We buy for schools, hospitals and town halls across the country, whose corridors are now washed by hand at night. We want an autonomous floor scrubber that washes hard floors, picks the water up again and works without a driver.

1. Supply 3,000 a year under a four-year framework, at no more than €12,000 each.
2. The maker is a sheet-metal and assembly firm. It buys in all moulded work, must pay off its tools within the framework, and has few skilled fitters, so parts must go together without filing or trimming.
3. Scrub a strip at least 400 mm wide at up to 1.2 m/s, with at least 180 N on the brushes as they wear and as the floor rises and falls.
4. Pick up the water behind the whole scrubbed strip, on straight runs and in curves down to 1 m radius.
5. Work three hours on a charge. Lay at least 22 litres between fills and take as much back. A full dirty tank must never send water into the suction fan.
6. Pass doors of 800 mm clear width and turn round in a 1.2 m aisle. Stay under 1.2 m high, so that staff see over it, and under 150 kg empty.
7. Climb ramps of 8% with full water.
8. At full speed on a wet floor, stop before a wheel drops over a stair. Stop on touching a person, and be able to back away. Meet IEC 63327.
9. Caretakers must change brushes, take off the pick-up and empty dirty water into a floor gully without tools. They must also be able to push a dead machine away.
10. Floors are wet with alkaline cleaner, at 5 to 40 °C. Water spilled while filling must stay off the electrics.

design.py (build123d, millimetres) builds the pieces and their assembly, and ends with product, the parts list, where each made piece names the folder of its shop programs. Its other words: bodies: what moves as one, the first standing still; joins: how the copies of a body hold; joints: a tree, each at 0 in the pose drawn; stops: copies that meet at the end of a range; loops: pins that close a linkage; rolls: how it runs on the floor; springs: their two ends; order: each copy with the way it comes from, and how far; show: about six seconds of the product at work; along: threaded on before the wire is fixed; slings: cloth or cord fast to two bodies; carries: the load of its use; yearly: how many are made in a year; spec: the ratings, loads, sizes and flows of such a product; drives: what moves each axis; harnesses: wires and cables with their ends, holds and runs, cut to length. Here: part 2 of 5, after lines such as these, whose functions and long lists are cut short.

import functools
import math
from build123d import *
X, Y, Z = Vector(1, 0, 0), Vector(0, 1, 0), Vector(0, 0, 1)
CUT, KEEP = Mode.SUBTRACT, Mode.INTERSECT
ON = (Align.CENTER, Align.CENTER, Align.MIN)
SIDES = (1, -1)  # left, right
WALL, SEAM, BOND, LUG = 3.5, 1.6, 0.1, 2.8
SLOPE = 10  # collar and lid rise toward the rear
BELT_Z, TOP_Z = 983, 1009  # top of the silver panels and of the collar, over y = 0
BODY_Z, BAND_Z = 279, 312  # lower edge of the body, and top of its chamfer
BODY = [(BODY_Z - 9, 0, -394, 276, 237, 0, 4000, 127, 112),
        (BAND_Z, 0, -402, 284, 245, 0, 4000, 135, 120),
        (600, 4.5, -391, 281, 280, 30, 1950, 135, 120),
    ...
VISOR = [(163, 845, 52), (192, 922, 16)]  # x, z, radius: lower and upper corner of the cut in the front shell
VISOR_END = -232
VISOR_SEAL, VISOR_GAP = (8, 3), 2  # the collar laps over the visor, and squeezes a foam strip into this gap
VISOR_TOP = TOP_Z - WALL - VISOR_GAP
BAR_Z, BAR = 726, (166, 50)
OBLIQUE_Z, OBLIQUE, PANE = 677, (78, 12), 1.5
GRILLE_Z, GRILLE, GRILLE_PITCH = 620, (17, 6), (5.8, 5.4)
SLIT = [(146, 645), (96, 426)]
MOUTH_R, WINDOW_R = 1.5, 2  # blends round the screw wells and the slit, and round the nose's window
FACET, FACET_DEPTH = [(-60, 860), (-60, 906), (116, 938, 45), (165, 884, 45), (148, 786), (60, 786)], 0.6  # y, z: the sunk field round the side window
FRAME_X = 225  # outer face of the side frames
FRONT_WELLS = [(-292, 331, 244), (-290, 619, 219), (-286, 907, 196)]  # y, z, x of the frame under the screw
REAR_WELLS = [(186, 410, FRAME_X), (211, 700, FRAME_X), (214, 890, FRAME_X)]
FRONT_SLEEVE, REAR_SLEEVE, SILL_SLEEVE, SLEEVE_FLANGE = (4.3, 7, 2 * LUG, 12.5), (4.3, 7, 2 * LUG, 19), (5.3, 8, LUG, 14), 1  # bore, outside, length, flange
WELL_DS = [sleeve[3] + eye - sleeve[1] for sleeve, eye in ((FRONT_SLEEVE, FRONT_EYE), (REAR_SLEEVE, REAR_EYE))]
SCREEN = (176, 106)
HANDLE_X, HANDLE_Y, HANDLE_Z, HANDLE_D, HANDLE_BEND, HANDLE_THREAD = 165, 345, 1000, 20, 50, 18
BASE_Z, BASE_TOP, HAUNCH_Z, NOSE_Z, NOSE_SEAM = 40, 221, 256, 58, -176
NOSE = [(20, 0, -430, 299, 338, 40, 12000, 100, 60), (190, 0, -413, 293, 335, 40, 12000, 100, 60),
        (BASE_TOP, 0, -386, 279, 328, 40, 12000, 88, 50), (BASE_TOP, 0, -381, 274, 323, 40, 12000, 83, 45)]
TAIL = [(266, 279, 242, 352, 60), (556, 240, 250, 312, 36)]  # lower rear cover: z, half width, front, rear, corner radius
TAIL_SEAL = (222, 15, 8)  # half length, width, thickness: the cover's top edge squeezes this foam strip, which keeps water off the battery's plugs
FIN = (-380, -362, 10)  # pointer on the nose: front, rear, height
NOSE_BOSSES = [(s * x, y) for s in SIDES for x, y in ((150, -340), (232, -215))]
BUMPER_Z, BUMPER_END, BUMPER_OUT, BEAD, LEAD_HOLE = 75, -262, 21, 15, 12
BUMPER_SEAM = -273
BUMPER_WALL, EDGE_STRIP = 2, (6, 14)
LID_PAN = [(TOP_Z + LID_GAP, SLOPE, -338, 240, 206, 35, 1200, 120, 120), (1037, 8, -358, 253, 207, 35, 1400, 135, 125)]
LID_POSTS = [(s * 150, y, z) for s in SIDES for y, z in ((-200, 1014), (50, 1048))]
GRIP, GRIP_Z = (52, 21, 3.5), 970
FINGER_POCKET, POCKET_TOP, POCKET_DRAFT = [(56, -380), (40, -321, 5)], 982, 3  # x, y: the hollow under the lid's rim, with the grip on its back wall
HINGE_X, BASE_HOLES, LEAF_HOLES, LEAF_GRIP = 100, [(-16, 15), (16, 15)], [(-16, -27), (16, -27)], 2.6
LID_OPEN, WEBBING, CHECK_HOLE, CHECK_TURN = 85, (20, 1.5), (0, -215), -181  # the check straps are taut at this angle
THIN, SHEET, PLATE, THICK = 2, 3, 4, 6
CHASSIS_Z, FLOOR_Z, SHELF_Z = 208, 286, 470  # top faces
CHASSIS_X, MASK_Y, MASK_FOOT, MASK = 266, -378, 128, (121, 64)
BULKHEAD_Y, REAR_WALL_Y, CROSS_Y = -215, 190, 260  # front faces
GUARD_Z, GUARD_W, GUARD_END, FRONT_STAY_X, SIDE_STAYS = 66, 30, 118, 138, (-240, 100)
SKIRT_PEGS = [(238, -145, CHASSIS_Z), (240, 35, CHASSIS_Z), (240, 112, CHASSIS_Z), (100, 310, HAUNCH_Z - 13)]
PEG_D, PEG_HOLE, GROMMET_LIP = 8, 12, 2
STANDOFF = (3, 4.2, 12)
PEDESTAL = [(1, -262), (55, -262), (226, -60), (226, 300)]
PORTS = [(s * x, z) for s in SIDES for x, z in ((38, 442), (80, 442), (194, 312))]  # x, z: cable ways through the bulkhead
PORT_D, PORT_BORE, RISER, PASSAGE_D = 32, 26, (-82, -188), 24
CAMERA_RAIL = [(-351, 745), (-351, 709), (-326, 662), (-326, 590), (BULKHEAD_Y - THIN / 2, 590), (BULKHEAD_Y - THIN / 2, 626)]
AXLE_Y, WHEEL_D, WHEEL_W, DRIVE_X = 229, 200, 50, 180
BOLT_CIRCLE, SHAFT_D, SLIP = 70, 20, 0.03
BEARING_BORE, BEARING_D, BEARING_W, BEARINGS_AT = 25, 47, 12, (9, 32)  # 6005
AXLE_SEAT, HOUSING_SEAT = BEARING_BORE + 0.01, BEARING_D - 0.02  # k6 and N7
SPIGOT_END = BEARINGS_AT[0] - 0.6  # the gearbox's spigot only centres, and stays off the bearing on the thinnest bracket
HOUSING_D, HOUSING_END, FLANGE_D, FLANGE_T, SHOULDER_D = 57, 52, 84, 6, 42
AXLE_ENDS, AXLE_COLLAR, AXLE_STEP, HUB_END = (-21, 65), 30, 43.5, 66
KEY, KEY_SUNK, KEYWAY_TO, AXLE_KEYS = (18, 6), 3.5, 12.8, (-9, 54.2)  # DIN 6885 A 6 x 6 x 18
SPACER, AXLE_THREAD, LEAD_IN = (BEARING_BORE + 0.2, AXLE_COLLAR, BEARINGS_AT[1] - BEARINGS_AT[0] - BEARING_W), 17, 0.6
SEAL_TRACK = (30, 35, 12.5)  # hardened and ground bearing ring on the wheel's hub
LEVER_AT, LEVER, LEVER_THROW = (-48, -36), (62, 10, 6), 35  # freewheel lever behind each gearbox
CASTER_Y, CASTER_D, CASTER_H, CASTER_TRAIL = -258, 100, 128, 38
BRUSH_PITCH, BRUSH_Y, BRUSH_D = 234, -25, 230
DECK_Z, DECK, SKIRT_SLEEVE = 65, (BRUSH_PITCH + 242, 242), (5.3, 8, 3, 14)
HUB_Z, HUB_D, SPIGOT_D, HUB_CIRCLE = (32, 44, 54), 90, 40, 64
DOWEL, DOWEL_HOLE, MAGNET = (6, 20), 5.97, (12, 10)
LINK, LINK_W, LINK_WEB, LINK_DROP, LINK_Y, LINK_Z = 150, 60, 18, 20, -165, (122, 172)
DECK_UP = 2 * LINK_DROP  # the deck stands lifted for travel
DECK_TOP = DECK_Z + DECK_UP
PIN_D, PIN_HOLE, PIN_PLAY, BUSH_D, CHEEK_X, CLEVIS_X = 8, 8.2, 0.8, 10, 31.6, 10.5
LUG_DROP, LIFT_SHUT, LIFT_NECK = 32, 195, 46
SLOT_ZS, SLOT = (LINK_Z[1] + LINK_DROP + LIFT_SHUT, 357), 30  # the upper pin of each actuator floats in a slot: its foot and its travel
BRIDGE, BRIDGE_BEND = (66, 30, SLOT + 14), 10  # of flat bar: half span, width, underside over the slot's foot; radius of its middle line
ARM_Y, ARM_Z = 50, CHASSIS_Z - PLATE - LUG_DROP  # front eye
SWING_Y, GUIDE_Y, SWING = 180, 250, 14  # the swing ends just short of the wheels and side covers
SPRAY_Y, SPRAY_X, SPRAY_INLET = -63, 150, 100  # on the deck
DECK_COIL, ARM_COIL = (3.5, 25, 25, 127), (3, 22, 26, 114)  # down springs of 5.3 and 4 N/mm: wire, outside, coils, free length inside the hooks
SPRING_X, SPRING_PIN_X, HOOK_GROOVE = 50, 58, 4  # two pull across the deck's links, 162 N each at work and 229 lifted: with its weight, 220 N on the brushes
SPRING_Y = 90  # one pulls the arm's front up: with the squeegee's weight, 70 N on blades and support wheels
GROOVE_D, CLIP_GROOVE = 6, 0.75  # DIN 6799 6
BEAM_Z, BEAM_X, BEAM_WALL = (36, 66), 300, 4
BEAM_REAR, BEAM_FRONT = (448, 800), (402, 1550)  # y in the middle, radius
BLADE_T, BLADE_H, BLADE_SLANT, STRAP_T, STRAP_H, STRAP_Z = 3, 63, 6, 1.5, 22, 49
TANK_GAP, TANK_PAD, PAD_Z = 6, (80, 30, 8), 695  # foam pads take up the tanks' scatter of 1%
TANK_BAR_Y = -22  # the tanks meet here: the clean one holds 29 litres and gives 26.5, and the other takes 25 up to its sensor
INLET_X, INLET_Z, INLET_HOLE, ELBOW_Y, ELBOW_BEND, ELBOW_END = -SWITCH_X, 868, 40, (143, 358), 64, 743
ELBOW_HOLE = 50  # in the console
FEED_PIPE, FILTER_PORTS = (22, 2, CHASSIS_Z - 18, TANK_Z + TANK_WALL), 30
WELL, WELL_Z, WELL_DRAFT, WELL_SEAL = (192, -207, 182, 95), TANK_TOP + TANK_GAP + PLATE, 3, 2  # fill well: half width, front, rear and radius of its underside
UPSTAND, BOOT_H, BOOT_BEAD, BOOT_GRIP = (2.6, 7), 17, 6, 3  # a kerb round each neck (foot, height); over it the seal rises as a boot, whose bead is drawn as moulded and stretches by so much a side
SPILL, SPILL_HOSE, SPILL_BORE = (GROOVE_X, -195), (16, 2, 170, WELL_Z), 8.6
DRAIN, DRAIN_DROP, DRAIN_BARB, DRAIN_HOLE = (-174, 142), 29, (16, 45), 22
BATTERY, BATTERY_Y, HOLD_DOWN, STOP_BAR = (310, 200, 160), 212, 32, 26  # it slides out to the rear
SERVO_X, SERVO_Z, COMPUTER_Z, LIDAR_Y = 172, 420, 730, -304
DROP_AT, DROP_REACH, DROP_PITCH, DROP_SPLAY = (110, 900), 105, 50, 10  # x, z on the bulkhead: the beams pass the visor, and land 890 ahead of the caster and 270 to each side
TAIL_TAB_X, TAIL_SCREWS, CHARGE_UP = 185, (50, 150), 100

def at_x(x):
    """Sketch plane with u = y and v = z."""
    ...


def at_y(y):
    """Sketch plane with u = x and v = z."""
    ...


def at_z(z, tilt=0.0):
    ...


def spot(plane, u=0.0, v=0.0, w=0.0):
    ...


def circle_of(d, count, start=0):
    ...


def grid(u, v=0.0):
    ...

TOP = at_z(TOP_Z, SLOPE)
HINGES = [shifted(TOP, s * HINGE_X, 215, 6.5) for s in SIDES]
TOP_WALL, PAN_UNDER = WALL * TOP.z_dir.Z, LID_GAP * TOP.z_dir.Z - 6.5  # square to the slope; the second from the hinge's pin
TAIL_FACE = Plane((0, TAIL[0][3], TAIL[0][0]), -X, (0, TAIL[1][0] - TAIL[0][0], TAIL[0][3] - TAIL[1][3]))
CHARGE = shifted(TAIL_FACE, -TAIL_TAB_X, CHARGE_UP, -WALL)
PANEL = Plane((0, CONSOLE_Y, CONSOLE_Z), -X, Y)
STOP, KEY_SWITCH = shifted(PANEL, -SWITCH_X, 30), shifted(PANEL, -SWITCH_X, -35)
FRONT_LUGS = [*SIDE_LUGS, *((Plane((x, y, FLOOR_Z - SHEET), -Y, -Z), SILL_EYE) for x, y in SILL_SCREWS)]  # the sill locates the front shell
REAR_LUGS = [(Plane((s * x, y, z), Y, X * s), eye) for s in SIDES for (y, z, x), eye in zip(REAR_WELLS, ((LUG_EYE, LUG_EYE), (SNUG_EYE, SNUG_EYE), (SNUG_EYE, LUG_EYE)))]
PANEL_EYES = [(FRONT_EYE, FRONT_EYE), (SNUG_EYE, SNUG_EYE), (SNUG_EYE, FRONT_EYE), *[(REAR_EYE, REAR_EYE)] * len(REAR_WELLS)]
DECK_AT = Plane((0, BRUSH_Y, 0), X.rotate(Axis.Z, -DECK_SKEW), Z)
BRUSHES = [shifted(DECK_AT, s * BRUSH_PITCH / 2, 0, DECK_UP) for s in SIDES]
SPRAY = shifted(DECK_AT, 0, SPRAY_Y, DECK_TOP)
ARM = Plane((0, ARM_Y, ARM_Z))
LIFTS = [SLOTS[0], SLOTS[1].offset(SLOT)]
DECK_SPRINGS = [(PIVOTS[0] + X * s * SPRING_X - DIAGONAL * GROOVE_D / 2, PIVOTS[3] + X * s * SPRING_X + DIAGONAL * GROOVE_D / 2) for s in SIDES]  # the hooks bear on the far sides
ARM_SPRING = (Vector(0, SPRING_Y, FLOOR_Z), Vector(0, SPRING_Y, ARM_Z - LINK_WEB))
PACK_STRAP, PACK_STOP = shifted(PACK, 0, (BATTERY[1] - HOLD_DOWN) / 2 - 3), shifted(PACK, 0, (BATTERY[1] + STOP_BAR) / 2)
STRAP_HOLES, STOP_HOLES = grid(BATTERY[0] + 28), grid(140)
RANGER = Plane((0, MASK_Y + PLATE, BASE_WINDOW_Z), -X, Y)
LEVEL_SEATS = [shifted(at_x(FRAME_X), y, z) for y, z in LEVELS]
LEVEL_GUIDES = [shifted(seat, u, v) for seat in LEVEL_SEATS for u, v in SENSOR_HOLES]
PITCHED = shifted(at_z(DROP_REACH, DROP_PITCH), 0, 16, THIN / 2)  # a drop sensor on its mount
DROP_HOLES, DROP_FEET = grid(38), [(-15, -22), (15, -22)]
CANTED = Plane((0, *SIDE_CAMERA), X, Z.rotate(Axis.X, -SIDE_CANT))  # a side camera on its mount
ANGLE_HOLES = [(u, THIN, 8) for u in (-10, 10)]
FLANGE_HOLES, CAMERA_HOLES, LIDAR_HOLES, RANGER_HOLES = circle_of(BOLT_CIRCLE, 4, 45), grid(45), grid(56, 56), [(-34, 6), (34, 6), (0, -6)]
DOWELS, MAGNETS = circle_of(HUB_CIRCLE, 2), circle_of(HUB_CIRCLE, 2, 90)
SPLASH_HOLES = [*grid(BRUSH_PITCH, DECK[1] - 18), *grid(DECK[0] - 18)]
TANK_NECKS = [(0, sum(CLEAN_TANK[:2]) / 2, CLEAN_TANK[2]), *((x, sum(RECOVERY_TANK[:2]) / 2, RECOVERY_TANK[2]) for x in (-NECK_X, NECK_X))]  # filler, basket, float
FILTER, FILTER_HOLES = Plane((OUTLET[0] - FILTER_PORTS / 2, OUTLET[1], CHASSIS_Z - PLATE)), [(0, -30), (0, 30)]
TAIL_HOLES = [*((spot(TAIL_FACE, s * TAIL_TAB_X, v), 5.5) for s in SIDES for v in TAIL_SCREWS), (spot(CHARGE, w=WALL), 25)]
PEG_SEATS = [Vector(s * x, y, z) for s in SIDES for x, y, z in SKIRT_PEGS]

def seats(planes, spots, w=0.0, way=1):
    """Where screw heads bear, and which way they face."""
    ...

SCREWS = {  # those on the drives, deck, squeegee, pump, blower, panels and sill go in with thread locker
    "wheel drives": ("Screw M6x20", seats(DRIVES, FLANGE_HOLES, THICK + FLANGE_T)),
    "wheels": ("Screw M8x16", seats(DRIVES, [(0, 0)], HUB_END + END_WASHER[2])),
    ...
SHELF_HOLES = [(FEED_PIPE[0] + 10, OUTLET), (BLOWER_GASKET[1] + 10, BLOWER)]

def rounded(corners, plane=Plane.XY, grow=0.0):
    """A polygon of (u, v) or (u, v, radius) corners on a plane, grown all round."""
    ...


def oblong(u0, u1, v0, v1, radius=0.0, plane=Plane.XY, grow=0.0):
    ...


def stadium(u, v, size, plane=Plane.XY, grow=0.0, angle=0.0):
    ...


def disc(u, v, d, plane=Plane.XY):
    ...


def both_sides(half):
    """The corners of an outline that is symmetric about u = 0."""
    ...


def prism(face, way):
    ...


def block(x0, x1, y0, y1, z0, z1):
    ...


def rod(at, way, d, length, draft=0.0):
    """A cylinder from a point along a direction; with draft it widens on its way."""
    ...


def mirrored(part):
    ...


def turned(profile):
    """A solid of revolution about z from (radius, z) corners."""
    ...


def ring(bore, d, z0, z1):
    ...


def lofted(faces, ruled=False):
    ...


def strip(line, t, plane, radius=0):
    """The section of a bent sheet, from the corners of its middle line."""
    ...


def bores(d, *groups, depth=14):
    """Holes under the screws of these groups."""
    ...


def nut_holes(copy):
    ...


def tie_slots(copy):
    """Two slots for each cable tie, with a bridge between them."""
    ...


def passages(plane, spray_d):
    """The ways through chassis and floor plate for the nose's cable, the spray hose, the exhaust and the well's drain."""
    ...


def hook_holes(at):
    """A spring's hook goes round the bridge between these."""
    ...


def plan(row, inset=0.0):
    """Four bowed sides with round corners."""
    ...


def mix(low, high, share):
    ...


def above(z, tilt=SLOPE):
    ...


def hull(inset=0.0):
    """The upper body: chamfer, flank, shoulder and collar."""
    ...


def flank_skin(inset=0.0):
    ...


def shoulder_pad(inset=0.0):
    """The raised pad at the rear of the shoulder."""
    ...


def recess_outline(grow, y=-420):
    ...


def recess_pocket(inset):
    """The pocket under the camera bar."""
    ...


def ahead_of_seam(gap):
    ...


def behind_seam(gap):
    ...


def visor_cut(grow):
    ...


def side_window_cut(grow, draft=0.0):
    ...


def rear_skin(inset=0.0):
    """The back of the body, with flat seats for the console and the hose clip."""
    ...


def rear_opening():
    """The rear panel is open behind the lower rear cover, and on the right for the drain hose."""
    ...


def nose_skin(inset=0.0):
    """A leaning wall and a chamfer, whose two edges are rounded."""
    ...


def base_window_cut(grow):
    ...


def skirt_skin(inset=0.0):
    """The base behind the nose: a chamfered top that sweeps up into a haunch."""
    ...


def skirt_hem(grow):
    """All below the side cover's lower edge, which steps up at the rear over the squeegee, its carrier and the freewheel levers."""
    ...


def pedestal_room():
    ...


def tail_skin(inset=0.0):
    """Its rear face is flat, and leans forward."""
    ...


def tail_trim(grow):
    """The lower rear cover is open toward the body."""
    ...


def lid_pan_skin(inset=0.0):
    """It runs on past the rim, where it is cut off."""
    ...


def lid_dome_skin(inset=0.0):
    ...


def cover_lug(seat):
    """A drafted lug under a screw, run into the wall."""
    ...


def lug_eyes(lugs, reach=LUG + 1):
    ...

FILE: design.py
def wells(grow, floor):
    return [rod((x + floor, y, z), X, d + 2 * grow, 70, 1) for d, row in zip(WELL_DS, (FRONT_WELLS, REAR_WELLS)) for y, z, x in row]


def mouths(builder, under_skin):
    """The edges that the last cut has left on the outer face."""
    return [edge for edge in builder.edges(Select.NEW) if not under_skin.is_inside(edge @ 0.5)]


def finger_pocket(grow):
    flare = math.tan(math.radians(POCKET_DRAFT))
    return lofted([rounded(both_sides(FINGER_POCKET), at_z(POCKET_TOP - down), grow + down * flare) for down in (-grow, 40)], True)


def lid_wells(grow):
    return [rod((x, y, z - 3 + grow), -Z, 11 + 2 * grow, 45, 3) for x, y, z in LID_POSTS]


def boss(at, height):
    return rod(at, Z, 8.6, height, 1)


def pilot(at, depth):
    return rod(Vector(at) - Z, Z, 3.4, depth + 1, -0.5)


# ---- Covers ----
def make_front_shell():
    with BuildPart() as shell:
        add(hull() & ahead_of_seam(-SEAM / 2))
        add(hull(WALL), mode=CUT)
        add([cover_lug(seat) for seat, _ in FRONT_LUGS])
        add(lug_eyes(FRONT_LUGS), mode=CUT)
        split(bisect_by=at_z(BODY_Z), keep=Keep.TOP)
        add(visor_cut(0), mode=CUT)
        extrude(recess_outline(3.3), 100, Y, mode=CUT)
    return shell.part


def make_camera_recess():
    with BuildPart() as recess:
        extrude(recess_outline(14), 85, Y)
        add(hull(), mode=KEEP)
        add(hull(WALL + 2) - recess_pocket(2.5), mode=CUT)
        add(recess_pocket(0), mode=CUT)
        add(prism(recess_outline(20), Y * 85) - prism(recess_outline(3), Y * 85) - hull(WALL + BOND), mode=CUT)  # flange behind the shell
        add(prism(stadium(0, BAR_Z, BAR, at_y(-420), 0.2), Y * 85) - hull(3), mode=CUT)
        extrude(stadium(0, BAR_Z, BAR, at_y(-420), -6), 85, Y, mode=CUT)
        extrude(stadium(0, OBLIQUE_Z, OBLIQUE, at_y(-420)), 85, Y, mode=CUT)
        with BuildSketch(at_y(-420)):
            with Locations((0, GRILLE_Z)), GridLocations(*GRILLE_PITCH, *GRILLE):
                Circle(1.25)
        extrude(amount=-85, mode=CUT)
    return recess.part


def make_camera_window():
    with BuildPart() as window:
        extrude(stadium(0, BAR_Z, BAR, at_y(-420)), 85, Y)
        add(hull(0.4), mode=KEEP)
        add(hull(3 - BOND), mode=CUT)
    return window.part


def make_oblique_window():
    with BuildPart() as window:
        extrude(stadium(0, 0, OBLIQUE, grow=4.5), PANE, Z)
    return window.part


def make_visor():
    sill = VISOR[0][1]
    with BuildPart() as visor:
        add(hull() & visor_cut(-0.4))
        add([hull(3), above(VISOR_TOP)], mode=CUT)
        add(block(-400, 400, -400, 0, 800, 990) - ahead_of_seam(-SEAM / 2) - above(BELT_Z + 0.5), mode=CUT)
        lap = (block(-120, 120, -400, -340, sill - 12, sill + 3.5) & hull(2)) - hull(WALL + 2)  # bonded behind the front shell
        add(lap - (block(-130, 130, -410, -330, sill - 20, sill + 0.3) - hull(WALL + BOND)))
    return visor.part


def make_visor_seal():
    (width, t), under = VISOR_SEAL, TOP_Z - WALL
    row = mix(*BODY[-2:], (under - BODY[-2][0]) / (BODY[-1][0] - BODY[-2][0]))
    with BuildPart() as seal:
        extrude(plan(row, 0.2) - plan(row, 0.2 + width), t, -TOP.z_dir)
        split(bisect_by=at_y(VISOR_END), keep=Keep.TOP)
    return seal.part


@functools.cache
def make_left_panel():
    with BuildPart() as panel:
        add([flank_skin(), shoulder_pad()])
        add(flank_skin(WALL) + shoulder_pad(WALL), mode=CUT)
        add(prism(rounded(FACET, at_x(240)), X * 60) - hull(FACET_DEPTH), mode=CUT)
        for beyond in (ahead_of_seam(SEAM / 2), behind_seam(-SEAM / 2), above(BELT_Z - 0.5), side_window_cut(0.2)):
            add(beyond, mode=CUT)
        split(bisect_by=at_z(BODY_Z), keep=Keep.TOP)
        with BuildSketch(at_x(200)):
            SlotCenterPoint((Vector(SLIT[0]) + Vector(SLIT[1])) / 2, SLIT[0], 14)
        extrude(amount=120, mode=CUT)
        fillet(mouths(panel, hull(WALL / 3)), MOUTH_R)
        add([well & hull(WALL / 3) for well in wells(2.5, LUG)])
        add(wells(0, 2 * LUG), mode=CUT)
        fillet(mouths(panel, hull(WALL / 3)), MOUTH_R)
        add([prism(stadium(y, z, eye, at_x(x)), X * 3 * LUG) for (y, z, x), eye in zip(FRONT_WELLS + REAR_WELLS, PANEL_EYES)], mode=CUT)
    return panel.part


def make_right_panel():
    return mirrored(make_left_panel())


@functools.cache
def make_left_window():
    with BuildPart() as window:
        add(flank_skin() & side_window_cut(7, 0.7))
        add(flank_skin(WALL + 1.5), mode=CUT)
        add(side_window_cut(9) - side_window_cut(0, 0.7) - flank_skin(WALL + BOND), mode=CUT)  # flange behind the panel
    return window.part


def make_right_window():
    return mirrored(make_left_window())


def make_rear_panel():
    with BuildPart() as panel:
        add(rear_skin() & behind_seam(SEAM / 2))
        for beyond in (rear_skin(WALL), above(BELT_Z - 0.5), rear_opening()):
            add(beyond, mode=CUT)
        add([cover_lug(seat) for seat, _ in REAR_LUGS])
        add(lug_eyes(REAR_LUGS), mode=CUT)
        with BuildSketch(PANEL):
            RectangleRounded(SCREEN[0] + 1, SCREEN[1] + 1, 3)
        extrude(amount=8, both=True, mode=CUT)
        add([rod(spot(switch, w=1), -Y, 22.3, 8) for switch in (STOP, KEY_SWITCH)], mode=CUT)  # IEC 60947 22 mm panel holes
        add([rod((s * HANDLE_X, 240, HANDLE_Z), Y, HANDLE_D + 1, 80) for s in SIDES], mode=CUT)
        add([rod((INLET_X, 240, INLET_Z), Y, ELBOW_HOLE, 80), *bores(5.5, "hose clip")], mode=CUT)
    return panel.part


def tail_blank():
    """The lower rear cover before its holes are drilled."""
    with BuildPart() as cover:
        add(tail_skin())
        add(tail_skin(WALL), mode=CUT)
        add(tail_trim(0), mode=CUT)
    return cover.part


def make_tail_cover():
    with BuildPart() as cover:
        add(tail_blank())
        add([rod(at + TAIL_FACE.z_dir, -TAIL_FACE.z_dir, d, 8) for at, d in TAIL_HOLES], mode=CUT)
    return cover.part


def make_tail_seal():
    (half, width, t), z = TAIL_SEAL, TAIL[1][0] - WALL / 2
    with BuildPart() as seal:
        add(hull(-t) & block(-half, half, 0, 400, z - width / 2, z + width / 2))
        add(hull(-BOND), mode=CUT)
    return seal.part


def fill_well(inset=0.0):
    """The tray round the tanks' necks."""
    half, front, rear, radius = WELL
    return lofted([oblong(-half, half, front, rear, radius, at_z(WELL_Z + up), up * math.tan(math.radians(WELL_DRAFT)) - inset) for up in (inset, 160)], True)


def make_collar():
    with BuildPart() as collar:
        add((hull() & above(BELT_Z + 0.5)) - above(TOP_Z))
        add(hull(WALL + 0.4) - above(TOP_Z - WALL), mode=CUT)
        add(block(-400, 400, -500, VISOR_END + 0.8, 850, 1100) - above(TOP_Z - WALL), mode=CUT)  # its top runs on over the visor, and sheds water outside
        add([fill_well() - above(TOP_Z - 1), rod((*SPILL, WELL_Z - 20), Z, SPILL_HOSE[0] - 2 * SPILL_HOSE[1] + 0.4, 21, 1)])
        add(fill_well(WALL), mode=CUT)
        add([rod((x, y, WELL_Z + WALL), Z, d + 2 * (TANK_GAP + UPSTAND[0]), UPSTAND[1], -1) for x, y, d in TANK_NECKS])
        add([rod((x, y, WELL_Z - 1), Z, d + 2 * TANK_GAP, WALL + UPSTAND[1] + 2, 1) for x, y, d in TANK_NECKS], mode=CUT)
        add([rod((*SPILL, WELL_Z - 20), Z, SPILL_BORE, 25, 0.6), *bores(5.8, "checks below")], mode=CUT)
        add([rod(at - way * (TOP.to_local_coords(at).Z + WALL / 2) - Z * 10, Z, 6.6, 20) for group in ("collar", "hinges") for at, way in SCREWS[group][1]], mode=CUT)
    return collar.part


def make_lid_pan():
    with BuildPart() as pan:
        add(lid_pan_skin() - above(*LID_PAN[1][:2]) - finger_pocket(0))
        add(lid_pan_skin(WALL) - finger_pocket(WALL), mode=CUT)
        add([well & above(LID_PAN[0][0] + 1) for well in lid_wells(3)])
        add(lid_wells(0), mode=CUT)
        add(bores(4.6, "lid"), mode=CUT)
        add([rod(at - Z * 6, Z, 6.2, 12) for at, _ in seats(HINGES, [*LEAF_HOLES, CHECK_HOLE], PAN_UNDER + WALL / 2)], mode=CUT)
    return pan.part


def make_lid_dome():
    with BuildPart() as dome:
        add(lid_dome_skin())
        add(lid_dome_skin(WALL), mode=CUT)
        add([boss(post, 50) & lid_dome_skin(1) for post in LID_POSTS])
        add([pilot(post, 50) & lid_dome_skin(WALL + 0.5) for post in LID_POSTS], mode=CUT)
    return dome.part


def make_lid_grip():
    """Six flutes between two cheeks."""
    w, h, t = GRIP
    with BuildPart() as grip:
        extrude(oblong(-w / 2, w / 2, -h / 2, h / 2, 2), t, Z, taper=3)
        with BuildSketch(at_z(t)):
            with Locations((0, -h / 4)), GridLocations(7, 0, 6, 1):
                Rectangle(4, h)
            with GridLocations(w - 6, 0, 2, 1):
                Rectangle(1.2, h + 2)
        extrude(amount=-1.2, mode=CUT)
    return grip.part


def nose_blank():
    """The nose as it is moulded."""
    with BuildPart() as nose:
        add(nose_skin() & block(-400, 400, -500, NOSE_SEAM - SEAM / 2, NOSE_Z, 300))
        add(nose_skin(WALL), mode=CUT)
        add(pedestal_room(), mode=CUT)
        loft([oblong(-1.6, 1.6, *FIN[:2], plane=at_z(BASE_TOP)), oblong(-1.1, 1.1, FIN[1] - 3, FIN[1] - 0.5, plane=at_z(BASE_TOP + FIN[2]))])
        add([boss((x, y, CHASSIS_Z), 10.5) for x, y in NOSE_BOSSES])
        add([pilot((x, y, CHASSIS_Z), 10) for x, y in NOSE_BOSSES], mode=CUT)
        add(base_window_cut(0), mode=CUT)
        fillet(mouths(nose, nose_skin(WALL / 2)), WINDOW_R)
    return nose.part


def make_nose():
    with BuildPart() as nose:
        add(nose_blank())
        add(rod((0, -440, BUMPER_Z), Y, LEAD_HOLE, 30), mode=CUT)  # for the bumper's lead
    return nose.part


@functools.cache
def make_left_skirt():
    r = PEG_D / 2
    with BuildPart() as skirt:
        add(skirt_skin() & block(SEAM / 2, 400, NOSE_SEAM + SEAM / 2, 500, 0, 300))
        for beyond in (skirt_skin(WALL), skirt_hem(0), pedestal_room()):
            add(beyond, mode=CUT)
        with Locations(*SKIRT_PEGS):  # it stands on these in rubber grommets, and lifts off by hand for brushes and filter
            add(turned([(2.7, -6), (r - 0.6, -6), (r + 0.15, -4.5), (r + 0.3, GROMMET_LIP), (r + 1.6, GROMMET_LIP), (r + 1.8, 10.5), (2.5, 10.5)]))
    return skirt.part


def make_right_skirt():
    return mirrored(make_left_skirt())


def round_the_nose(profile, end):
    """A profile of (outward, upward) corners, run round the nose at the bumper's height as far back as y = end."""
    share = (BUMPER_Z - NOSE[0][0]) / (NOSE[1][0] - NOSE[0][0])
    arcs = [edge for edge in plan(mix(*NOSE[:2], share)).edges() if edge.center().Y < 100]
    path = Wire(arcs)
    out = (path % 0).cross(Z) * math.copysign(1, (path % 0).cross(Z).X * (path @ 0).X)
    return Solid.sweep(rounded(profile, Plane(path @ 0, out, out.cross(Z))), path) & block(-400, 400, -500, end, 0, 200)


def beads(inset):
    """The corners of the bumper's two beads, from below."""
    r, out = BEAD / 2 - 0.8 - inset, BUMPER_OUT - inset
    lower = [(out, inset - BEAD + 0.4, r), (out, -1.2 - inset, r - 0.1), (12 - inset, -0.8 - inset, 0)]
    return [*lower, *((u, -v, radius) for u, v, radius in reversed(lower))]


def bumper_skin(inset=0.0):
    return round_the_nose([(-4 - inset, inset - BEAD), *beads(inset), (-4 - inset, BEAD - inset)], BUMPER_END - inset)


def make_bumper():
    """Its beads are hollow, and the rib between them stands on the switch strip: about 60 N trip it."""
    inside, wall, lip = beads(BUMPER_WALL), BEAD - BUMPER_WALL, EDGE_STRIP[1] / 2 + 1.5
    hollow = [(-6, -lip), (4, -lip), (4, -wall), *inside[:3], (EDGE_STRIP[0], -1.2), (EDGE_STRIP[0], 1.2), *inside[3:], (2.2, wall), (2.2, lip), (-6, lip)]
    with BuildPart() as bumper:
        add(bumper_skin())
        add(round_the_nose(hollow, BUMPER_END - BUMPER_WALL), mode=CUT)
        add(block(-400, 400, BUMPER_SEAM - 0.5, BUMPER_SEAM + 0.5, 0, 200) - bumper_skin(0.5), mode=CUT)
        add(nose_skin(-BOND), mode=CUT)
    return bumper.part


def make_bumper_switch():
    out, half = EDGE_STRIP[0], EDGE_STRIP[1] / 2
    with BuildPart() as switch:
        add(round_the_nose([(-3, -half), (out, -half, 2), (out, half, 2), (-3, half)], BUMPER_END - 2 * BUMPER_WALL))
        add(nose_skin(-BOND), mode=CUT)
    return switch.part


# ---- Frame ----
def make_chassis():
    mid, edge = CHASSIS_Z - PLATE / 2, CHASSIS_X - 12
    under = at_z(CHASSIS_Z - PLATE)
    with BuildPart() as chassis:
        extrude(rounded(both_sides([(175, MASK_Y + 12, 10), (edge, -315, 10), (edge, 304, 10)]), under), PLATE, Z)
        extrude(strip([(MASK_Y + 20, mid), (MASK_Y + PLATE / 2, mid), (MASK_Y + PLATE / 2, MASK_FOOT)], PLATE, at_x(-150)), 300, X)
        for s in SIDES:
            extrude(strip([(s * (edge - 5), mid), (s * (CHASSIS_X - PLATE / 2), mid), (s * (CHASSIS_X - PLATE / 2), 165)], PLATE, at_y(-295)), 415, Y)
            extrude(stadium(s * 194, 62, (30, 70), under), PLATE, Z, mode=CUT)
        extrude(stadium(0, 0, (BRUSH_PITCH + 92, 92), DECK_AT.offset(CHASSIS_Z)), PLATE, -Z, mode=CUT)
        extrude(rounded([(-44, -104, 8), (44, -104, 8), (44, -40), (62, -40), (62, ARM_Y + 24, 12), (16, ARM_Y + 24, 4), (16, SPRING_Y + 18, 12), (-44, SPRING_Y + 18, 12)], under), PLATE, Z, mode=CUT)
        extrude(stadium(4, 0, (FILTER_PORTS + 28, 36), FILTER), PLATE, Z, mode=CUT)
        add([*passages(under, PASSAGE_D), *(rod(at, -Z, PEG_HOLE, PLATE) for at in PEG_SEATS), *bores(4, "filter")], mode=CUT)
        add([rod(spot(RANGER, s * 95, 0, 1), -Y, 23, 8) for s in SIDES], mode=CUT)
        add([*bores(4.6, "nose", "ranger"), *tie_slots("Chassis-1")], mode=CUT)
    return chassis.part


def make_window_mask():
    """It closes the end of the nose's window from behind."""
    w, h = MASK
    with BuildPart() as mask:
        extrude(rounded([(0, 0), (45, 0), (w, -14, 4), (w, -h, 4), (0, -h, 4)], at_y(-SHEET / 2)), SHEET, Y)
    return mask.part


def make_guard_rail():
    """It stands just behind the bumper and the side covers, and takes their knocks."""
    row = mix(*NOSE[:2], (GUARD_Z - NOSE[0][0]) / (NOSE[1][0] - NOSE[0][0]))
    with BuildPart() as rail:
        extrude(plan(row, WALL + 1.5), PLATE, -Z)
        extrude(plan(row, WALL + 1.5 + GUARD_W), PLATE, -Z, mode=CUT)
        split(bisect_by=at_y(GUARD_END), keep=Keep.TOP)
    return rail.part


def make_front_stay():
    """It is welded behind the chassis' front flange."""
    y, top = MASK_Y + PLATE, CHASSIS_Z - PLATE
    with BuildPart() as stay:
        extrude(rounded([(y - 30, GUARD_Z), (MASK_Y, MASK_FOOT - 1), (y, MASK_FOOT - 1), (y, top - 7), (y + 7, top), (y + 80, top), (y + 2, GUARD_Z)], at_x(-PLATE / 2)), PLATE, X)
    return stay.part


def make_side_stay():
    with BuildPart() as stay:
        extrude(rounded([(0, 0), (19, 0), (19, 85, 10), (8, 124, 3), (0, 124)], at_y(-PLATE / 2)), PLATE, Y)
    return stay.part


def make_skirt_tab():
    reach = SKIRT_PEGS[-1][1] - CROSS_Y - SHEET
    with BuildPart() as tab:
        extrude(rounded(both_sides([(22, -reach), (14, 13, 7)])), PLATE, -Z)
        Hole(PEG_HOLE / 2)
    return tab.part


def make_pedestal_wall():
    with BuildPart() as wall:
        extrude(strip(PEDESTAL, SHEET, Plane.XY), (FLOOR_Z - SHEET - CHASSIS_Z) / 2, Z, both=True)
    return wall.part


def make_cross_plate():
    """It closes the pedestal at the rear, under the battery."""
    with BuildPart() as plate:
        Box(2 * PEDESTAL[-1][0] - SHEET, SHEET, FLOOR_Z - SHEET - CHASSIS_Z, align=ON)
    return plate.part


def make_floor_plate():
    under, mid = at_z(FLOOR_Z - SHEET), FLOOR_Z - SHEET / 2
    tab = TAIL_FACE.offset(-WALL - SHEET / 2)
    root, tip = spot(tab, 0, (mid - tab.origin.Z) / tab.y_dir.Z), spot(tab, 0, TAIL_SCREWS[1] + 14)
    with BuildPart() as floor:
        extrude(plan((FLOOR_Z - SHEET, *BODY[0][1:]), 5), SHEET, Z)
        extrude(oblong(-229, 229, 180, 320, 18, under), SHEET, Z)
        extrude(oblong(-110, 110, 300, PACK_STOP.origin.Y + STOP_BAR / 2, 10, under), SHEET, Z)
        for s in SIDES:
            extrude(strip([(310, mid), (root.Y, mid), (tip.Y, tip.Z)], SHEET, at_x(s * TAIL_TAB_X - 24)), 48, X)
            extrude(stadium(s * 194, -35, (30, 70), under), SHEET, Z, mode=CUT)
        for lift, brush in zip(LIFTS, BRUSHES):
            extrude(oblong(-24, 61, lift.origin.Y - 23, lift.origin.Y + 23, 12, under), SHEET, Z, mode=CUT)
            extrude(disc(brush.origin.X, brush.origin.Y, 64, under), SHEET, Z, mode=CUT)
        extrude(stadium(FILTER.origin.X, FILTER.origin.Y, (FILTER_PORTS + 36, 36), under), SHEET, Z, mode=CUT)
        add([*passages(under, PORT_D), *hook_holes(ARM_SPRING[0])], mode=CUT)
        extrude(disc(0, LIDAR_Y, 22, under), SHEET, Z, mode=CUT)
        add([*nut_holes("Floor plate-1"), *bores(4.5, "lidar")], mode=CUT)
        add([rod(spot(CHARGE, w=1), -CHARGE.z_dir, 20.3, 8), *tie_slots("Floor plate-1")], mode=CUT)
    return floor.part


def make_wheel_bracket():
    top = CHASSIS_Z - PLATE - WHEEL_D / 2
    with BuildPart() as bracket:
        extrude(rounded(both_sides([(44, -46, 30), (68, top)])), THICK, Z)
        Hole(BEARING_D / 2 + 0.2)
        with Locations(*FLANGE_HOLES):
            Hole(3.3)
    return bracket.part


def make_wheel_gusset():
    with BuildPart() as gusset:
        extrude(rounded([(8, 0), (70, 0), (70, -8), (8, -90), (0, -90), (0, -8)], at_y(-PLATE / 2)), PLATE, Y)
    return gusset.part


def make_caster_bracket():
    top, mid = CHASSIS_Z - PLATE - CASTER_H, THICK / 2
    with BuildPart() as bracket:
        extrude(strip([(-72, top), (-72, mid), (72, mid), (72, top)], THICK, at_y(-55)), 110, Y)
        with Locations(*grid(60, 80)):
            Hole(4.5)
    return bracket.part


def eye_plate(root, half, pins):
    """A tapered lug in the y-z plane, from its welded edge at z = root to the farthest pin."""
    tip = max(pins, key=lambda z: abs(z - root))
    with BuildPart() as lug:
        extrude(rounded(both_sides([(half, root), (11.5, tip + math.copysign(12, tip - root), 11)]), at_x(-PLATE / 2)), PLATE, X)
        add([rod((-PLATE, 0, z), X, PIN_HOLE, 2 * PLATE) for z in pins], mode=CUT)
    return lug.part

def make_link_hanger():
    return eye_plate(0, 24, [z - CHASSIS_Z + PLATE for z in LINK_Z])


def make_clevis_lug():
    return eye_plate(LUG_DROP, 15, [0])


def make_deck_lug():
    return eye_plate(0, 36, [z - LINK_DROP - DECK_Z for z in LINK_Z])


def make_slotted_lug():
    with BuildPart() as lug:
        extrude(rounded(both_sides([(15, BRIDGE[2]), (12.5, -13, 12)]), at_x(-PLATE / 2)), PLATE, X)
        extrude(stadium(0, SLOT / 2, (PIN_D + 0.3, SLOT + PIN_D), at_x(-PLATE / 2)), PLATE, X, mode=CUT)
    return lug.part


def lift_bridge(slot_z):
    half, width, under = BRIDGE
    foot, mid = FLOOR_Z - slot_z, under + PLATE / 2
    with BuildPart() as bridge:
        extrude(strip([(-half, foot), (-half, mid), (half, mid), (half, foot)], PLATE, at_y(-width / 2), BRIDGE_BEND - PLATE / 2), width, Y)
    return bridge.part


def make_actuator_bridge():
    return lift_bridge(SLOT_ZS[0])


def make_squeegee_bridge():
    return lift_bridge(SLOT_ZS[1])


def make_battery_strap():
    """It presses a foam pad on the battery."""
    x, top, foot = (BATTERY[0] + THIN) / 2 + 1, BATTERY[2] + 2 + THIN / 2, THIN / 2
    with BuildPart() as strap:
        extrude(strip([(-x - 23, foot), (-x, foot), (-x, top), (x, top), (x, foot), (x + 23, foot)], THIN, at_y(-HOLD_DOWN / 2)), HOLD_DOWN, Y)
        with Locations(*STRAP_HOLES):
            Hole(3.3)
    return strap.part


def make_battery_stop():
    with BuildPart() as stop:
        extrude(oblong(-90, 90, -STOP_BAR / 2, STOP_BAR / 2, 5), THICK, Z)
        with Locations(*STOP_HOLES):
            Hole(3.5)
    return stop.part


def make_battery_fence():
    x, y = (BATTERY[0] + SHEET) / 2 + 1, -(BATTERY[1] + SHEET) / 2 - 0.5
    with BuildPart() as fence:
        extrude(strip([(-x, y + 45), (-x, y), (x, y), (x, y + 45)], SHEET, Plane.XY), 30, Z)
    return fence.part


def top_flange(y, end):
    """The flange of a cross wall that carries the collar."""
    under = at_z(TOP_Z - WALL, SLOPE).offset(-SHEET / 2)
    corner, tip = spot(under, 0, (y - under.origin.Y) / under.y_dir.Y), spot(under, 0, end)
    return prism(strip([(y, corner.Z - 30), (y, corner.Z), (tip.Y, tip.Z)], SHEET, at_x(-135)), X * 270)


def make_bulkhead():
    face, mid, half = at_y(BULKHEAD_Y), BULKHEAD_Y + SHEET / 2, FRAME_X
    with BuildPart() as wall:
        extrude(rounded(both_sides([(half, FLOOR_Z), (half, 935, 5), (190, 955, 5)]), face), SHEET, Y)
        add(top_flange(mid, -260))
        for s in SIDES:
            for y, z, x in FRONT_WELLS:
                if x < half:
                    extrude(oblong(s * (x - 14), s * (half + 10), z - 17, z + 17, 1.5, face), SHEET, Y, mode=CUT)
                extrude(strip([(s * (min(x, half) - 20), mid), (s * (x - SHEET / 2), mid), (s * (x - SHEET / 2), y - 9)], SHEET, at_z(z - 13)), 26, Z)
        add([rod(spot(face, x, z, 1), Y, PORT_D, 6) for x, z in PORTS], mode=CUT)
        add([*nut_holes("Bulkhead-1"), *bores(STANDOFF[1], "boards"), *tie_slots("Bulkhead-1")], mode=CUT)
    return wall.part


def side_frame(s):
    face, mid = at_x(s * (FRAME_X - SHEET / 2) - SHEET / 2), s * (FRAME_X - SHEET / 2)
    front, rear, copy = BULKHEAD_Y + SHEET, REAR_WALL_Y + 6, "Left frame-1" if s > 0 else "Right frame-1"
    with BuildPart() as frame:
        extrude(rounded([(front, FLOOR_Z + 10), (rear - 30, FLOOR_Z + 10, 5), (rear, 370, 5), (rear, 985, 5), (-50, 962, 20), (front, 925)], face), SHEET, X)
        extrude(strip([(mid, FLOOR_Z + 20), (mid, FLOOR_Z + SHEET / 2), (s * 263, FLOOR_Z + SHEET / 2)], SHEET, at_y(-195)), 338, Y)
        for y, z, _ in REAR_WELLS[1:]:
            extrude(oblong(rear - 10, y + 9, z - 13, z + 13, 4, face), SHEET, X)
        for y0, y1, z0, z1 in ((-175, -40, 325, 435), (20, 140, 325, 435), (-175, -50, 590, 660), (30, 155, 510, 660)):
            extrude(oblong(y0, y1, z0, z1, 16, face), SHEET, X, mode=CUT)
        add([*bores(6.6, "upper frame"), *nut_holes(copy), *bores(5.5, "tank bar"), *bores(3, "camera angles"), *tie_slots(copy)], mode=CUT)
        add([rod(spot(seat, w=1), -X, d, 6) for d, places in ((23, LEVEL_SEATS), (3, LEVEL_GUIDES)) for seat in places], mode=CUT)
    return frame.part


def make_left_frame():
    return side_frame(1)


def make_right_frame():
    return side_frame(-1)


def make_rear_wall():
    face, half = at_y(REAR_WALL_Y), FRAME_X - SHEET
    with BuildPart() as wall:
        extrude(rounded(both_sides([(half, SHELF_Z - SHEET), (half, 985), (185, 1027, 5)]), face), SHEET, Y)
        add(top_flange(REAR_WALL_Y + SHEET / 2, 241))
        for window in ((-100, 100, 520, 720), (-35, 100, 760, 870)):
            extrude(oblong(*window, 20, face), SHEET, Y, mode=CUT)
        extrude(disc(INLET_X, INLET_Z, 60, face), SHEET, Y, mode=CUT)
        add([*bores(9, "handle"), *nut_holes("Rear wall-1"), *tie_slots("Rear wall-1")], mode=CUT)
    return wall.part


def make_handle_pad():
    with BuildPart() as pad:
        extrude(oblong(-24, 24, -45, 20, 6, at_y(0)), THICK, -Y)
        add(rod((0, 0, 0), -Y, 9, THICK), mode=CUT)
    return pad.part


def make_shelf():
    under, half = at_z(SHELF_Z - SHEET), FRAME_X - SHEET
    with BuildPart() as shelf:
        extrude(oblong(-half, half, BULKHEAD_Y + SHEET, REAR_WALL_Y, 6, under), SHEET, Z)
        for d, at in (*SHELF_HOLES, (SPILL_HOSE[0] + 3, SPILL)):
            extrude(disc(*at, d, under), SHEET, Z, mode=CUT)
        extrude(oblong(DRAIN[0] - 22, DRAIN[0] + 22, DRAIN[1] - 22, REAR_WALL_Y + 30, 20, under), SHEET, Z, mode=CUT)
        add([*nut_holes("Shelf-1"), *tie_slots("Shelf-1")], mode=CUT)
    return shelf.part


def make_tank_bar():
    """It holds both tanks down, and carries the floor of the fill well."""
    x, mid = FRAME_X - SHEET - PLATE / 2, WELL_Z - PLATE / 2
    with BuildPart() as bar:
        extrude(strip([(-x, mid + 36), (-x, mid), (x, mid), (x, mid + 36)], PLATE, at_y(TANK_BAR_Y - 43)), 86, Y)
        add([rod((u, v, WELL_Z), -Z, d + 2 * TANK_GAP, PLATE) for u, v, d in TANK_NECKS], mode=CUT)
        add(nut_holes("Tank bar-1"), mode=CUT)
    return bar.part


def make_camera_rail():
    with BuildPart() as rail:
        extrude(strip(CAMERA_RAIL, THIN, at_x(-46)), 92, X)
        extrude(oblong(-68, 68, 598, CAMERA_RAIL[-1][1], 4, at_y(BULKHEAD_Y)), THIN, -Y)
        add([*bores(3.4, "front sensors", depth=4), *bores(4.5, "camera rail")], mode=CUT)
    return rail.part


def make_camera_angle():
    back = CANTED.offset(-THIN / 2)
    tip, knee = spot(back, 0, 10), spot(back, 0, (THIN / 2 - back.origin.Y) / back.y_dir.Y)
    with BuildPart() as angle:
        extrude(strip([(tip.Y, tip.Z), (knee.Y, knee.Z), (knee.Y, knee.Z + 30)], THIN, at_x(-30)), 60, X)
        add([rod(spot(CANTED, u, v, 1), -CANTED.z_dir, 3.4, 4) for u, v in CAMERA_HOLES], mode=CUT)
        add([rod(at, -Y, 3.4, THIN) for at in ANGLE_HOLES], mode=CUT)
    return angle.part


def make_drop_bracket():
    tip = spot(PITCHED, 0, 12, -THIN / 2)
    with BuildPart() as bracket:
        extrude(strip([(DROP_FEET[0][1] - 9, THIN / 2), (0, THIN / 2), (0, DROP_REACH), (tip.Y, tip.Z)], THIN, at_x(-25)), 50, X)
        add([rod((u, v, 0), Z, 4.5, THIN) for u, v in DROP_FEET], mode=CUT)
        add([rod(spot(PITCHED, u, v, 1), -PITCHED.z_dir, 3, THIN + 2) for u, v in DROP_HOLES], mode=CUT)  # M3
    return bracket.part


# ---- Wheel drives, about z from the gearbox's face outward ----
def key_seat(z):
    """The pocket of a parallel key, toward +x."""
    return prism(stadium(0, z, KEY, at_x(SHAFT_D / 2 - KEY_SUNK), angle=90), X * KEY[1])


def keyed_bore(z0, z1):
    return rod((0, 0, z0), Z, SHAFT_D, z1 - z0) + block(0, KEYWAY_TO, -KEY[1] / 2, KEY[1] / 2, z0, z1)


def make_key():
    with BuildPart() as key:
        add(key_seat(0))
    return key.part


def axle_profile():
    (inner, outer), r, c = AXLE_ENDS, (SHAFT_D - SLIP) / 2, LEAD_IN
    return [(r - c, inner), (r, inner + c), (r, THICK), (AXLE_COLLAR / 2, THICK), (AXLE_COLLAR / 2, BEARINGS_AT[0]), (AXLE_SEAT / 2, BEARINGS_AT[0]),
            (AXLE_SEAT / 2, AXLE_STEP - c), (AXLE_SEAT / 2 - c, AXLE_STEP), (r, AXLE_STEP), (r, outer - c), (r - c, outer)]


def make_axle():
    with BuildPart() as axle:
        revolve(rounded([(0, AXLE_ENDS[0]), *axle_profile(), (0, AXLE_ENDS[1])], Plane.XZ), Axis.Z)
        add([key_seat(z) for z in AXLE_KEYS], mode=CUT)
        with Locations((0, 0, AXLE_ENDS[1])):
            Hole(4, AXLE_THREAD)  # M8
            Hole(3.4, AXLE_THREAD + 4)
    return axle.part


def make_bearing_housing():
    r, c, shoulder = HOUSING_SEAT / 2, LEAD_IN, (BEARINGS_AT[0] + BEARING_W, BEARINGS_AT[1])
    with BuildPart() as housing:
        revolve(rounded([(r + c, THICK), (FLANGE_D / 2, THICK), (FLANGE_D / 2, THICK + FLANGE_T), (HOUSING_D / 2, THICK + FLANGE_T), (HOUSING_D / 2, HOUSING_END - c), (HOUSING_D / 2 - c, HOUSING_END),
                         (r + c, HOUSING_END), (r, HOUSING_END - c), (r, shoulder[1]), (SHOULDER_D / 2, shoulder[1]), (SHOULDER_D / 2, shoulder[0]), (r, shoulder[0]), (r, THICK + c)], Plane.XZ), Axis.Z)
        with Locations(*FLANGE_HOLES):
            Hole(3.3)
    return housing.part


def plain_ring(bore, d, height):
    with BuildPart() as part:
        Cylinder(d / 2, height, align=ON)
        Hole(bore / 2)
    return part.part


def plain_rod(d, height):
    with BuildPart() as part:
        Cylinder(d / 2, height, align=ON)
    return part.part


def make_bearing_spacer():
    return plain_ring(*SPACER)


def make_wheel_motor():
    (x, z), (_, w, t), throw = LEVER_AT, LEVER, math.radians(LEVER_THROW)
    side = z + w / 2 / math.cos(throw)
    with BuildPart() as motor:
        revolve(rounded([(0, -172), (30, -172, 3), (30, -152), (37, -152), (37, -128), (40, -128), (40, -56), (42, -56), (42, 0), (BEARING_D / 2 - 0.02, 0), (BEARING_D / 2 - 0.02, SPIGOT_END),
                         (SHOULDER_D / 2, SPIGOT_END), (SHOULDER_D / 2, 0), (16.05, 0), (16.05, -23.9), (25.1, -23.9), (25.1, -32.1), (0, -32.1)], Plane.XZ), Axis.Z)
        add([rod((u, v, 0), -Z, 6, 12) for u, v in FLANGE_HOLES], mode=CUT)
        gate = rounded([(x + 6, z - w / 2), (x - 20, z - w / 2), (x - 20, side + 20 * math.tan(throw)), (x, side), (x + 6, side)], at_y(-t / 2 - 0.05))
        add([block(x - 12, x + 10, -8, 8, z - 10, z + 20) - prism(gate, Y * (t + 0.1)), rod((x, -8, z), Y, 5, 16)])
    return motor.part


def make_freewheel_lever():
    """Swung outward, it uncouples the wheel from motor and brake."""
    (x, z), (length, w, t) = LEVER_AT, LEVER
    with BuildPart() as lever:
        extrude(stadium(x - length / 2, z, (length + w, w), at_y(-t / 2)), t, Y)
        extrude(stadium(x - length + 6, z, (12 + w, w), at_y(-9)), 18, Y)
        add(rod((x, -t, z), Y, 5.05, 2 * t), mode=CUT)
    return lever.part


def make_seal_track():
    bore, d, length = SEAL_TRACK
    with BuildPart() as track:
        revolve(rounded([(bore / 2, 0), (d / 2 - 0.6, 0), (d / 2, 2), (d / 2, length), (bore / 2, length)], Plane.XZ), Axis.Z)
    return track.part


def make_wheel_motor_output():
    with BuildPart() as output:
        add([rod((0, 0, -26), Z, 32, 30), rod((0, 0, -32), Z, 50, 8)])
        add(keyed_bore(-23, 4), mode=CUT)
    return output.part


def make_wheel_rim():
    hub = SEAL_TRACK[0] / 2 + 0.015
    with BuildPart() as rim:
        revolve(rounded([(0, BEARINGS_AT[1] + BEARING_W), (hub, BEARINGS_AT[1] + BEARING_W), (hub, 57), (80, 57, 4), (80, 21), (85, 21), (85, 69), (62, 69), (58, 62), (20, 62), (17, HUB_END), (0, HUB_END)], Plane.XZ), Axis.Z)
        add(keyed_bore(40, 70), mode=CUT)
        add([rod((u, v, 63), Z, 12, 8) for u, v in circle_of(146, 6, 30)], mode=CUT)
        add([rod((u, v, 50), Z, 28, 20) for u, v in circle_of(80, 6)], mode=CUT)
    return rim.part


def make_tyre():
    with BuildPart() as tyre:
        revolve(rounded([(85, 20), (WHEEL_D / 2, 20, 7), (WHEEL_D / 2, 20 + WHEEL_W, 7), (85, 20 + WHEEL_W)], Plane.XZ), Axis.Z)
        add([ring(WHEEL_D - 5, WHEEL_D + 2, z - 1, z + 1) for z in (37, 53)], mode=CUT)
    return tyre.part


def make_caster_plate():
    with BuildPart() as plate:
        extrude(oblong(-42.5, 42.5, -50, 50, 8), 3, -Z)
        add(rod((0, 0, -3), -Z, 64, 5))
        add(rod((0, 0, -8), -Z, 16, 8.2))
        add(rod((0, 0, -16.2), -Z, 26, 2))
        with Locations(*grid(60, 80)):
            Hole(4.5)
    return plate.part


def make_caster_fork():
    axle = CASTER_D / 2 - CASTER_H
    with BuildPart() as fork:
        add(ring(16.1, 64, -16.1, -8.1))
        for s in SIDES:
            extrude(rounded([(-20, -14), (CASTER_TRAIL - 12, axle - 12, 10), (CASTER_TRAIL + 16, axle - 12, 10), (20, -14)], at_x(s * 22.1)), 2.5, X * s)
        add(rod((-28, CASTER_TRAIL, axle), X, 10, 56))
    return fork.part


def make_caster_wheel():
    with BuildPart() as wheel:
        revolve(rounded([(5.05, -22), (13, -22), (15, -7), (36, -7), (39, -16), (CASTER_D / 2, -16, 9), (CASTER_D / 2, 16, 9), (39, 16), (36, 7), (15, 7), (13, 22), (5.05, 22)], Plane.XZ), Axis.Z)
    return wheel.part


# ---- Brush deck and lifts ----
def make_deck_plate():
    with BuildPart() as deck:
        extrude(stadium(0, 0, DECK, DECK_AT.offset(DECK_TOP)), SHEET, -Z)
        add([rod(spot(brush, w=DECK_Z + 1), -Z, 50.3, 6) for brush in BRUSHES], mode=CUT)
        add([rod(spot(SPRAY, s * (SPRAY_X - 20), 0, 1), -Z, 9, 6) for s in SIDES], mode=CUT)
        add([*bores(6.6, "brush motors"), *nut_holes("Deck plate-1")], mode=CUT)
    return deck.part


def make_splash_skirt():
    with BuildPart() as skirt:
        loft([stadium(0, 0, DECK, at_z(z), grow) for z, grow in ((DECK_UP + 10, 4.6), (DECK_TOP + 3, 3.4))])
        loft([stadium(0, 0, DECK, at_z(z), grow) for z, grow in ((DECK_UP + 9, 1.6), (DECK_TOP, 0.4))], mode=CUT)
        extrude(stadium(0, 0, DECK, grow=-18), DECK_TOP + 5, Z, mode=CUT)
        with Locations(*SPLASH_HOLES):
            Hole(3.85)
    return skirt.part


def limiter(bore, d, length, flange):
    """The screw clamps through this sleeve, and not through the rubber or plastic round it."""
    under, foot = -SLEEVE_FLANGE, -SLEEVE_FLANGE - length
    with BuildPart() as sleeve:
        revolve(rounded([(bore / 2, 0), (flange / 2, 0), (flange / 2, under), (d / 2, under), (d / 2, foot), (bore / 2, foot)], Plane.XZ), Axis.Z)
    return sleeve.part


def make_skirt_collar():
    return limiter(*SKIRT_SLEEVE)


def make_brush_motor():
    with BuildPart() as motor:
        revolve(rounded([(12.55, DECK_Z - SHEET), (25, DECK_Z - SHEET), (25, DECK_Z), (42, DECK_Z), (42, 122), (40, 124), (40, 240, 5), (0, 240), (0, 85.1), (12.55, 85.1)], Plane.XZ), Axis.Z)
        add([rod((u, v, DECK_Z), Z, 6, 12) for u, v in FLANGE_HOLES], mode=CUT)
    return motor.part


def make_brush_motor_shaft():
    with BuildPart() as shaft:
        add(rod((0, 0, HUB_Z[2]), Z, 25, 85 - HUB_Z[2]))
        add(rod((0, 0, HUB_Z[0] + 1), Z, SHAFT_D - SLIP, 25))
        add([key_seat(HUB_Z[1]), rod((0, 0, HUB_Z[0]), Z, 8, 18)], mode=CUT)
    return shaft.part


def hub_profile():
    (low, face, top), c = HUB_Z, 1
    return [(SPIGOT_D / 2 - c, low), (SPIGOT_D / 2, low + c), (SPIGOT_D / 2, face), (HUB_D / 2, face), (HUB_D / 2, top - c), (HUB_D / 2 - c, top)]


def make_brush_hub():
    with BuildPart() as hub:
        revolve(rounded([(0, HUB_Z[0]), *hub_profile(), (0, HUB_Z[2])], Plane.XZ), Axis.Z)
        add(keyed_bore(20, 60), mode=CUT)
        with Locations(*DOWELS):
            Hole(DOWEL_HOLE / 2)
        with Locations(*MAGNETS):
            Hole(MAGNET[0] / 2 + 0.05)
    return hub.part


def make_brush():
    with BuildPart() as brush:
        revolve(rounded([(62, 0), (BRUSH_D / 2, 0), (BRUSH_D / 2 - 8, 28), (64, 28)], Plane.XZ), Axis.Z)
        with PolarLocations(90, 30):
            Box(70, 4, 28, align=ON, mode=CUT)
        add(ring(SPIGOT_D + 0.4, BRUSH_D - 10, 28, HUB_Z[1]))
        add(ring(0.1, HUB_D, HUB_Z[1] - 2, HUB_Z[1]), mode=CUT)
        add(ring(112, 144, HUB_Z[1] - 5, HUB_Z[1]), mode=CUT)  # gutter for the solution
        add([rod((u, v, 27), Z, 8, 20) for u, v in circle_of(137, 8)], mode=CUT)
        add([rod((u, v, 27), Z, 6.4, 20) for u, v in DOWELS], mode=CUT)
    return brush.part


def make_brush_keeper():
    with BuildPart() as keeper:
        add(ring(SPIGOT_D + 0.4, HUB_D, HUB_Z[1] - 2, HUB_Z[1]))
        with Locations(*DOWELS):
            Hole(3.2)
    return keeper.part


def make_spray_bar():
    with BuildPart() as bar:
        Box(2 * SPRAY_X + 16, 14, 12, align=ON)
        add([block(s * 54, s * 70, -21, 0, 0, 3) for s in SIDES])
        add([rod((SPRAY_INLET, 0, 12), Z, 12, 14), *(rod((s * (SPRAY_X - 20), 0, 0), -Z, 8, 7) for s in SIDES)])
        add([rod((s * 62, -14, 0), Z, 4.5, 3) for s in SIDES], mode=CUT)
        for way in (rod((-SPRAY_X, 0, 6), X, 5, 2 * SPRAY_X + 4), rod((SPRAY_INLET, 0, 6), Z, 4, 20), *(rod((s * (SPRAY_X - 20), 0, 6), -Z, 3, 13) for s in SIDES)):
            add(way, mode=CUT)
    return bar.part


def lift_link(web_end):
    """A channel with two pairs of eyes."""
    x, mid = (LINK_W - SHEET) / 2, SHEET / 2 - LINK_WEB
    with BuildPart() as link:
        extrude(strip([(-x, 10), (-x, mid), (x, mid), (x, 10)], SHEET, at_y(20)), web_end - 20, Y)
        for s in SIDES:
            extrude(stadium(LINK / 2, 0.5, (LINK + 20, 19), at_x(s * x - SHEET / 2)), SHEET, X)
        add([rod((-LINK_W, y, 0), X, BUSH_D, 2 * LINK_W) for y in (0, LINK)], mode=CUT)
    return link.part


def make_deck_link():
    return lift_link(LINK - 20)


def make_squeegee_arm():
    with BuildPart() as arm:
        add(lift_link(GUIDE_Y - ARM_Y + 16))
        with Locations((0, SWING_Y - ARM_Y), (0, GUIDE_Y - ARM_Y)):
            Hole(PIN_HOLE / 2)
        add(hook_holes(ARM.to_local_coords(ARM_SPRING[1])), mode=CUT)
    return arm.part


def make_bush():
    with BuildPart() as bush:
        revolve(rounded([(PIN_D / 2 + 0.02, -SHEET), (BUSH_D / 2, -SHEET), (BUSH_D / 2, 0), (7.5, 0), (7.5, 1), (PIN_D / 2 + 0.02, 1)], Plane.XZ), Axis.Z)
    return bush.part


def clevis_pin(grip):
    r, end = PIN_D / 2 - 0.02, round(grip + 3)
    with BuildPart() as pin:
        revolve(rounded([(0, -2), (6, -2), (6, 0), (r, 0), (r, grip), (GROOVE_D / 2, grip), (GROOVE_D / 2, grip + CLIP_GROOVE), (r, grip + CLIP_GROOVE), (r, end - 0.6), (r - 0.6, end), (0, end)], Plane.XZ), Axis.Z)
    return pin.part


def pin_grooves():
    """Where each groove of a spring pin begins, from its middle, and its width: for the clip, and for the spring's hook."""
    return [(CHEEK_X + PLATE + PIN_PLAY, CLIP_GROOVE), (SPRING_X - HOOK_GROOVE / 2, HOOK_GROOVE)]


def make_spring_pin():
    with BuildPart() as pin:
        Cylinder(PIN_D / 2, 2 * SPRING_PIN_X)
        chamfer(pin.edges().filter_by(GeomType.CIRCLE), LEAD_IN)
        add([ring(GROOVE_D, PIN_D + 1, s * start, s * (start + width)) for s in SIDES for start, width in pin_grooves()], mode=CUT)
    return pin.part


def coil_spring(coil, start, end):
    return plain_ring(coil[1] - 2 * coil[0], coil[1], (end - start).length)


def make_deck_spring():
    return coil_spring(DECK_COIL, *DECK_SPRINGS[0])


def make_squeegee_spring():
    return coil_spring(ARM_COIL, *ARM_SPRING)


def make_e_clip():
    with BuildPart() as clip:
        add(ring(6, 12, 0, 0.7))
        add(block(0, 7, -2.6, 2.6, 0, 0.7), mode=CUT)
    return clip.part


def make_actuator():
    gears = LIFT_NECK + 30
    with BuildPart() as case:
        extrude(rounded([(-10, -LIFT_NECK), (10, -LIFT_NECK), (10, 10, 10), (-10, 10, 10)], at_x(-10)), 20, X)
        extrude(stadium(19, 0, (78, 40), at_z(-LIFT_NECK)), gears - LIFT_NECK, -Z)
        add([rod((38, 0, -gears), -Z, 36, 64), rod((0, 0, -gears), -Z, 32, 94)])
        add([rod((-11, 0, 0), X, PIN_D + 0.05, 22), rod((0, 0, -gears - 4), -Z, 20.1, 100)], mode=CUT)
    return case.part


def make_actuator_rod():
    with BuildPart() as ram:
        add(rod((0, 0, -10), Z, 20, LIFT_SHUT - 70))
        add(rod((-11, 0, 0), X, BUSH_D, 22), mode=CUT)
    return ram.part


# ---- Squeegee ----
def crescent(z, inset):
    """The beam's plan: its walls lean in by one degree, and have their named radii at the straps' height."""
    inset += (z - STRAP_Z) * math.tan(math.radians(1))
    x, arcs = BEAM_X - inset, []
    for (y, radius), grown in ((BEAM_REAR, -inset), (BEAM_FRONT, inset)):
        tip = y - radius + math.sqrt((radius + grown) ** 2 - x ** 2)
        arcs.append(Edge.make_three_point_arc((-x, tip, z), (0, y + grown, z), (x, tip, z)))
    return Face(Wire([arcs[0], Edge.make_line(arcs[0] @ 1, arcs[1] @ 1), arcs[1], Edge.make_line(arcs[1] @ 0, arcs[0] @ 0)]))
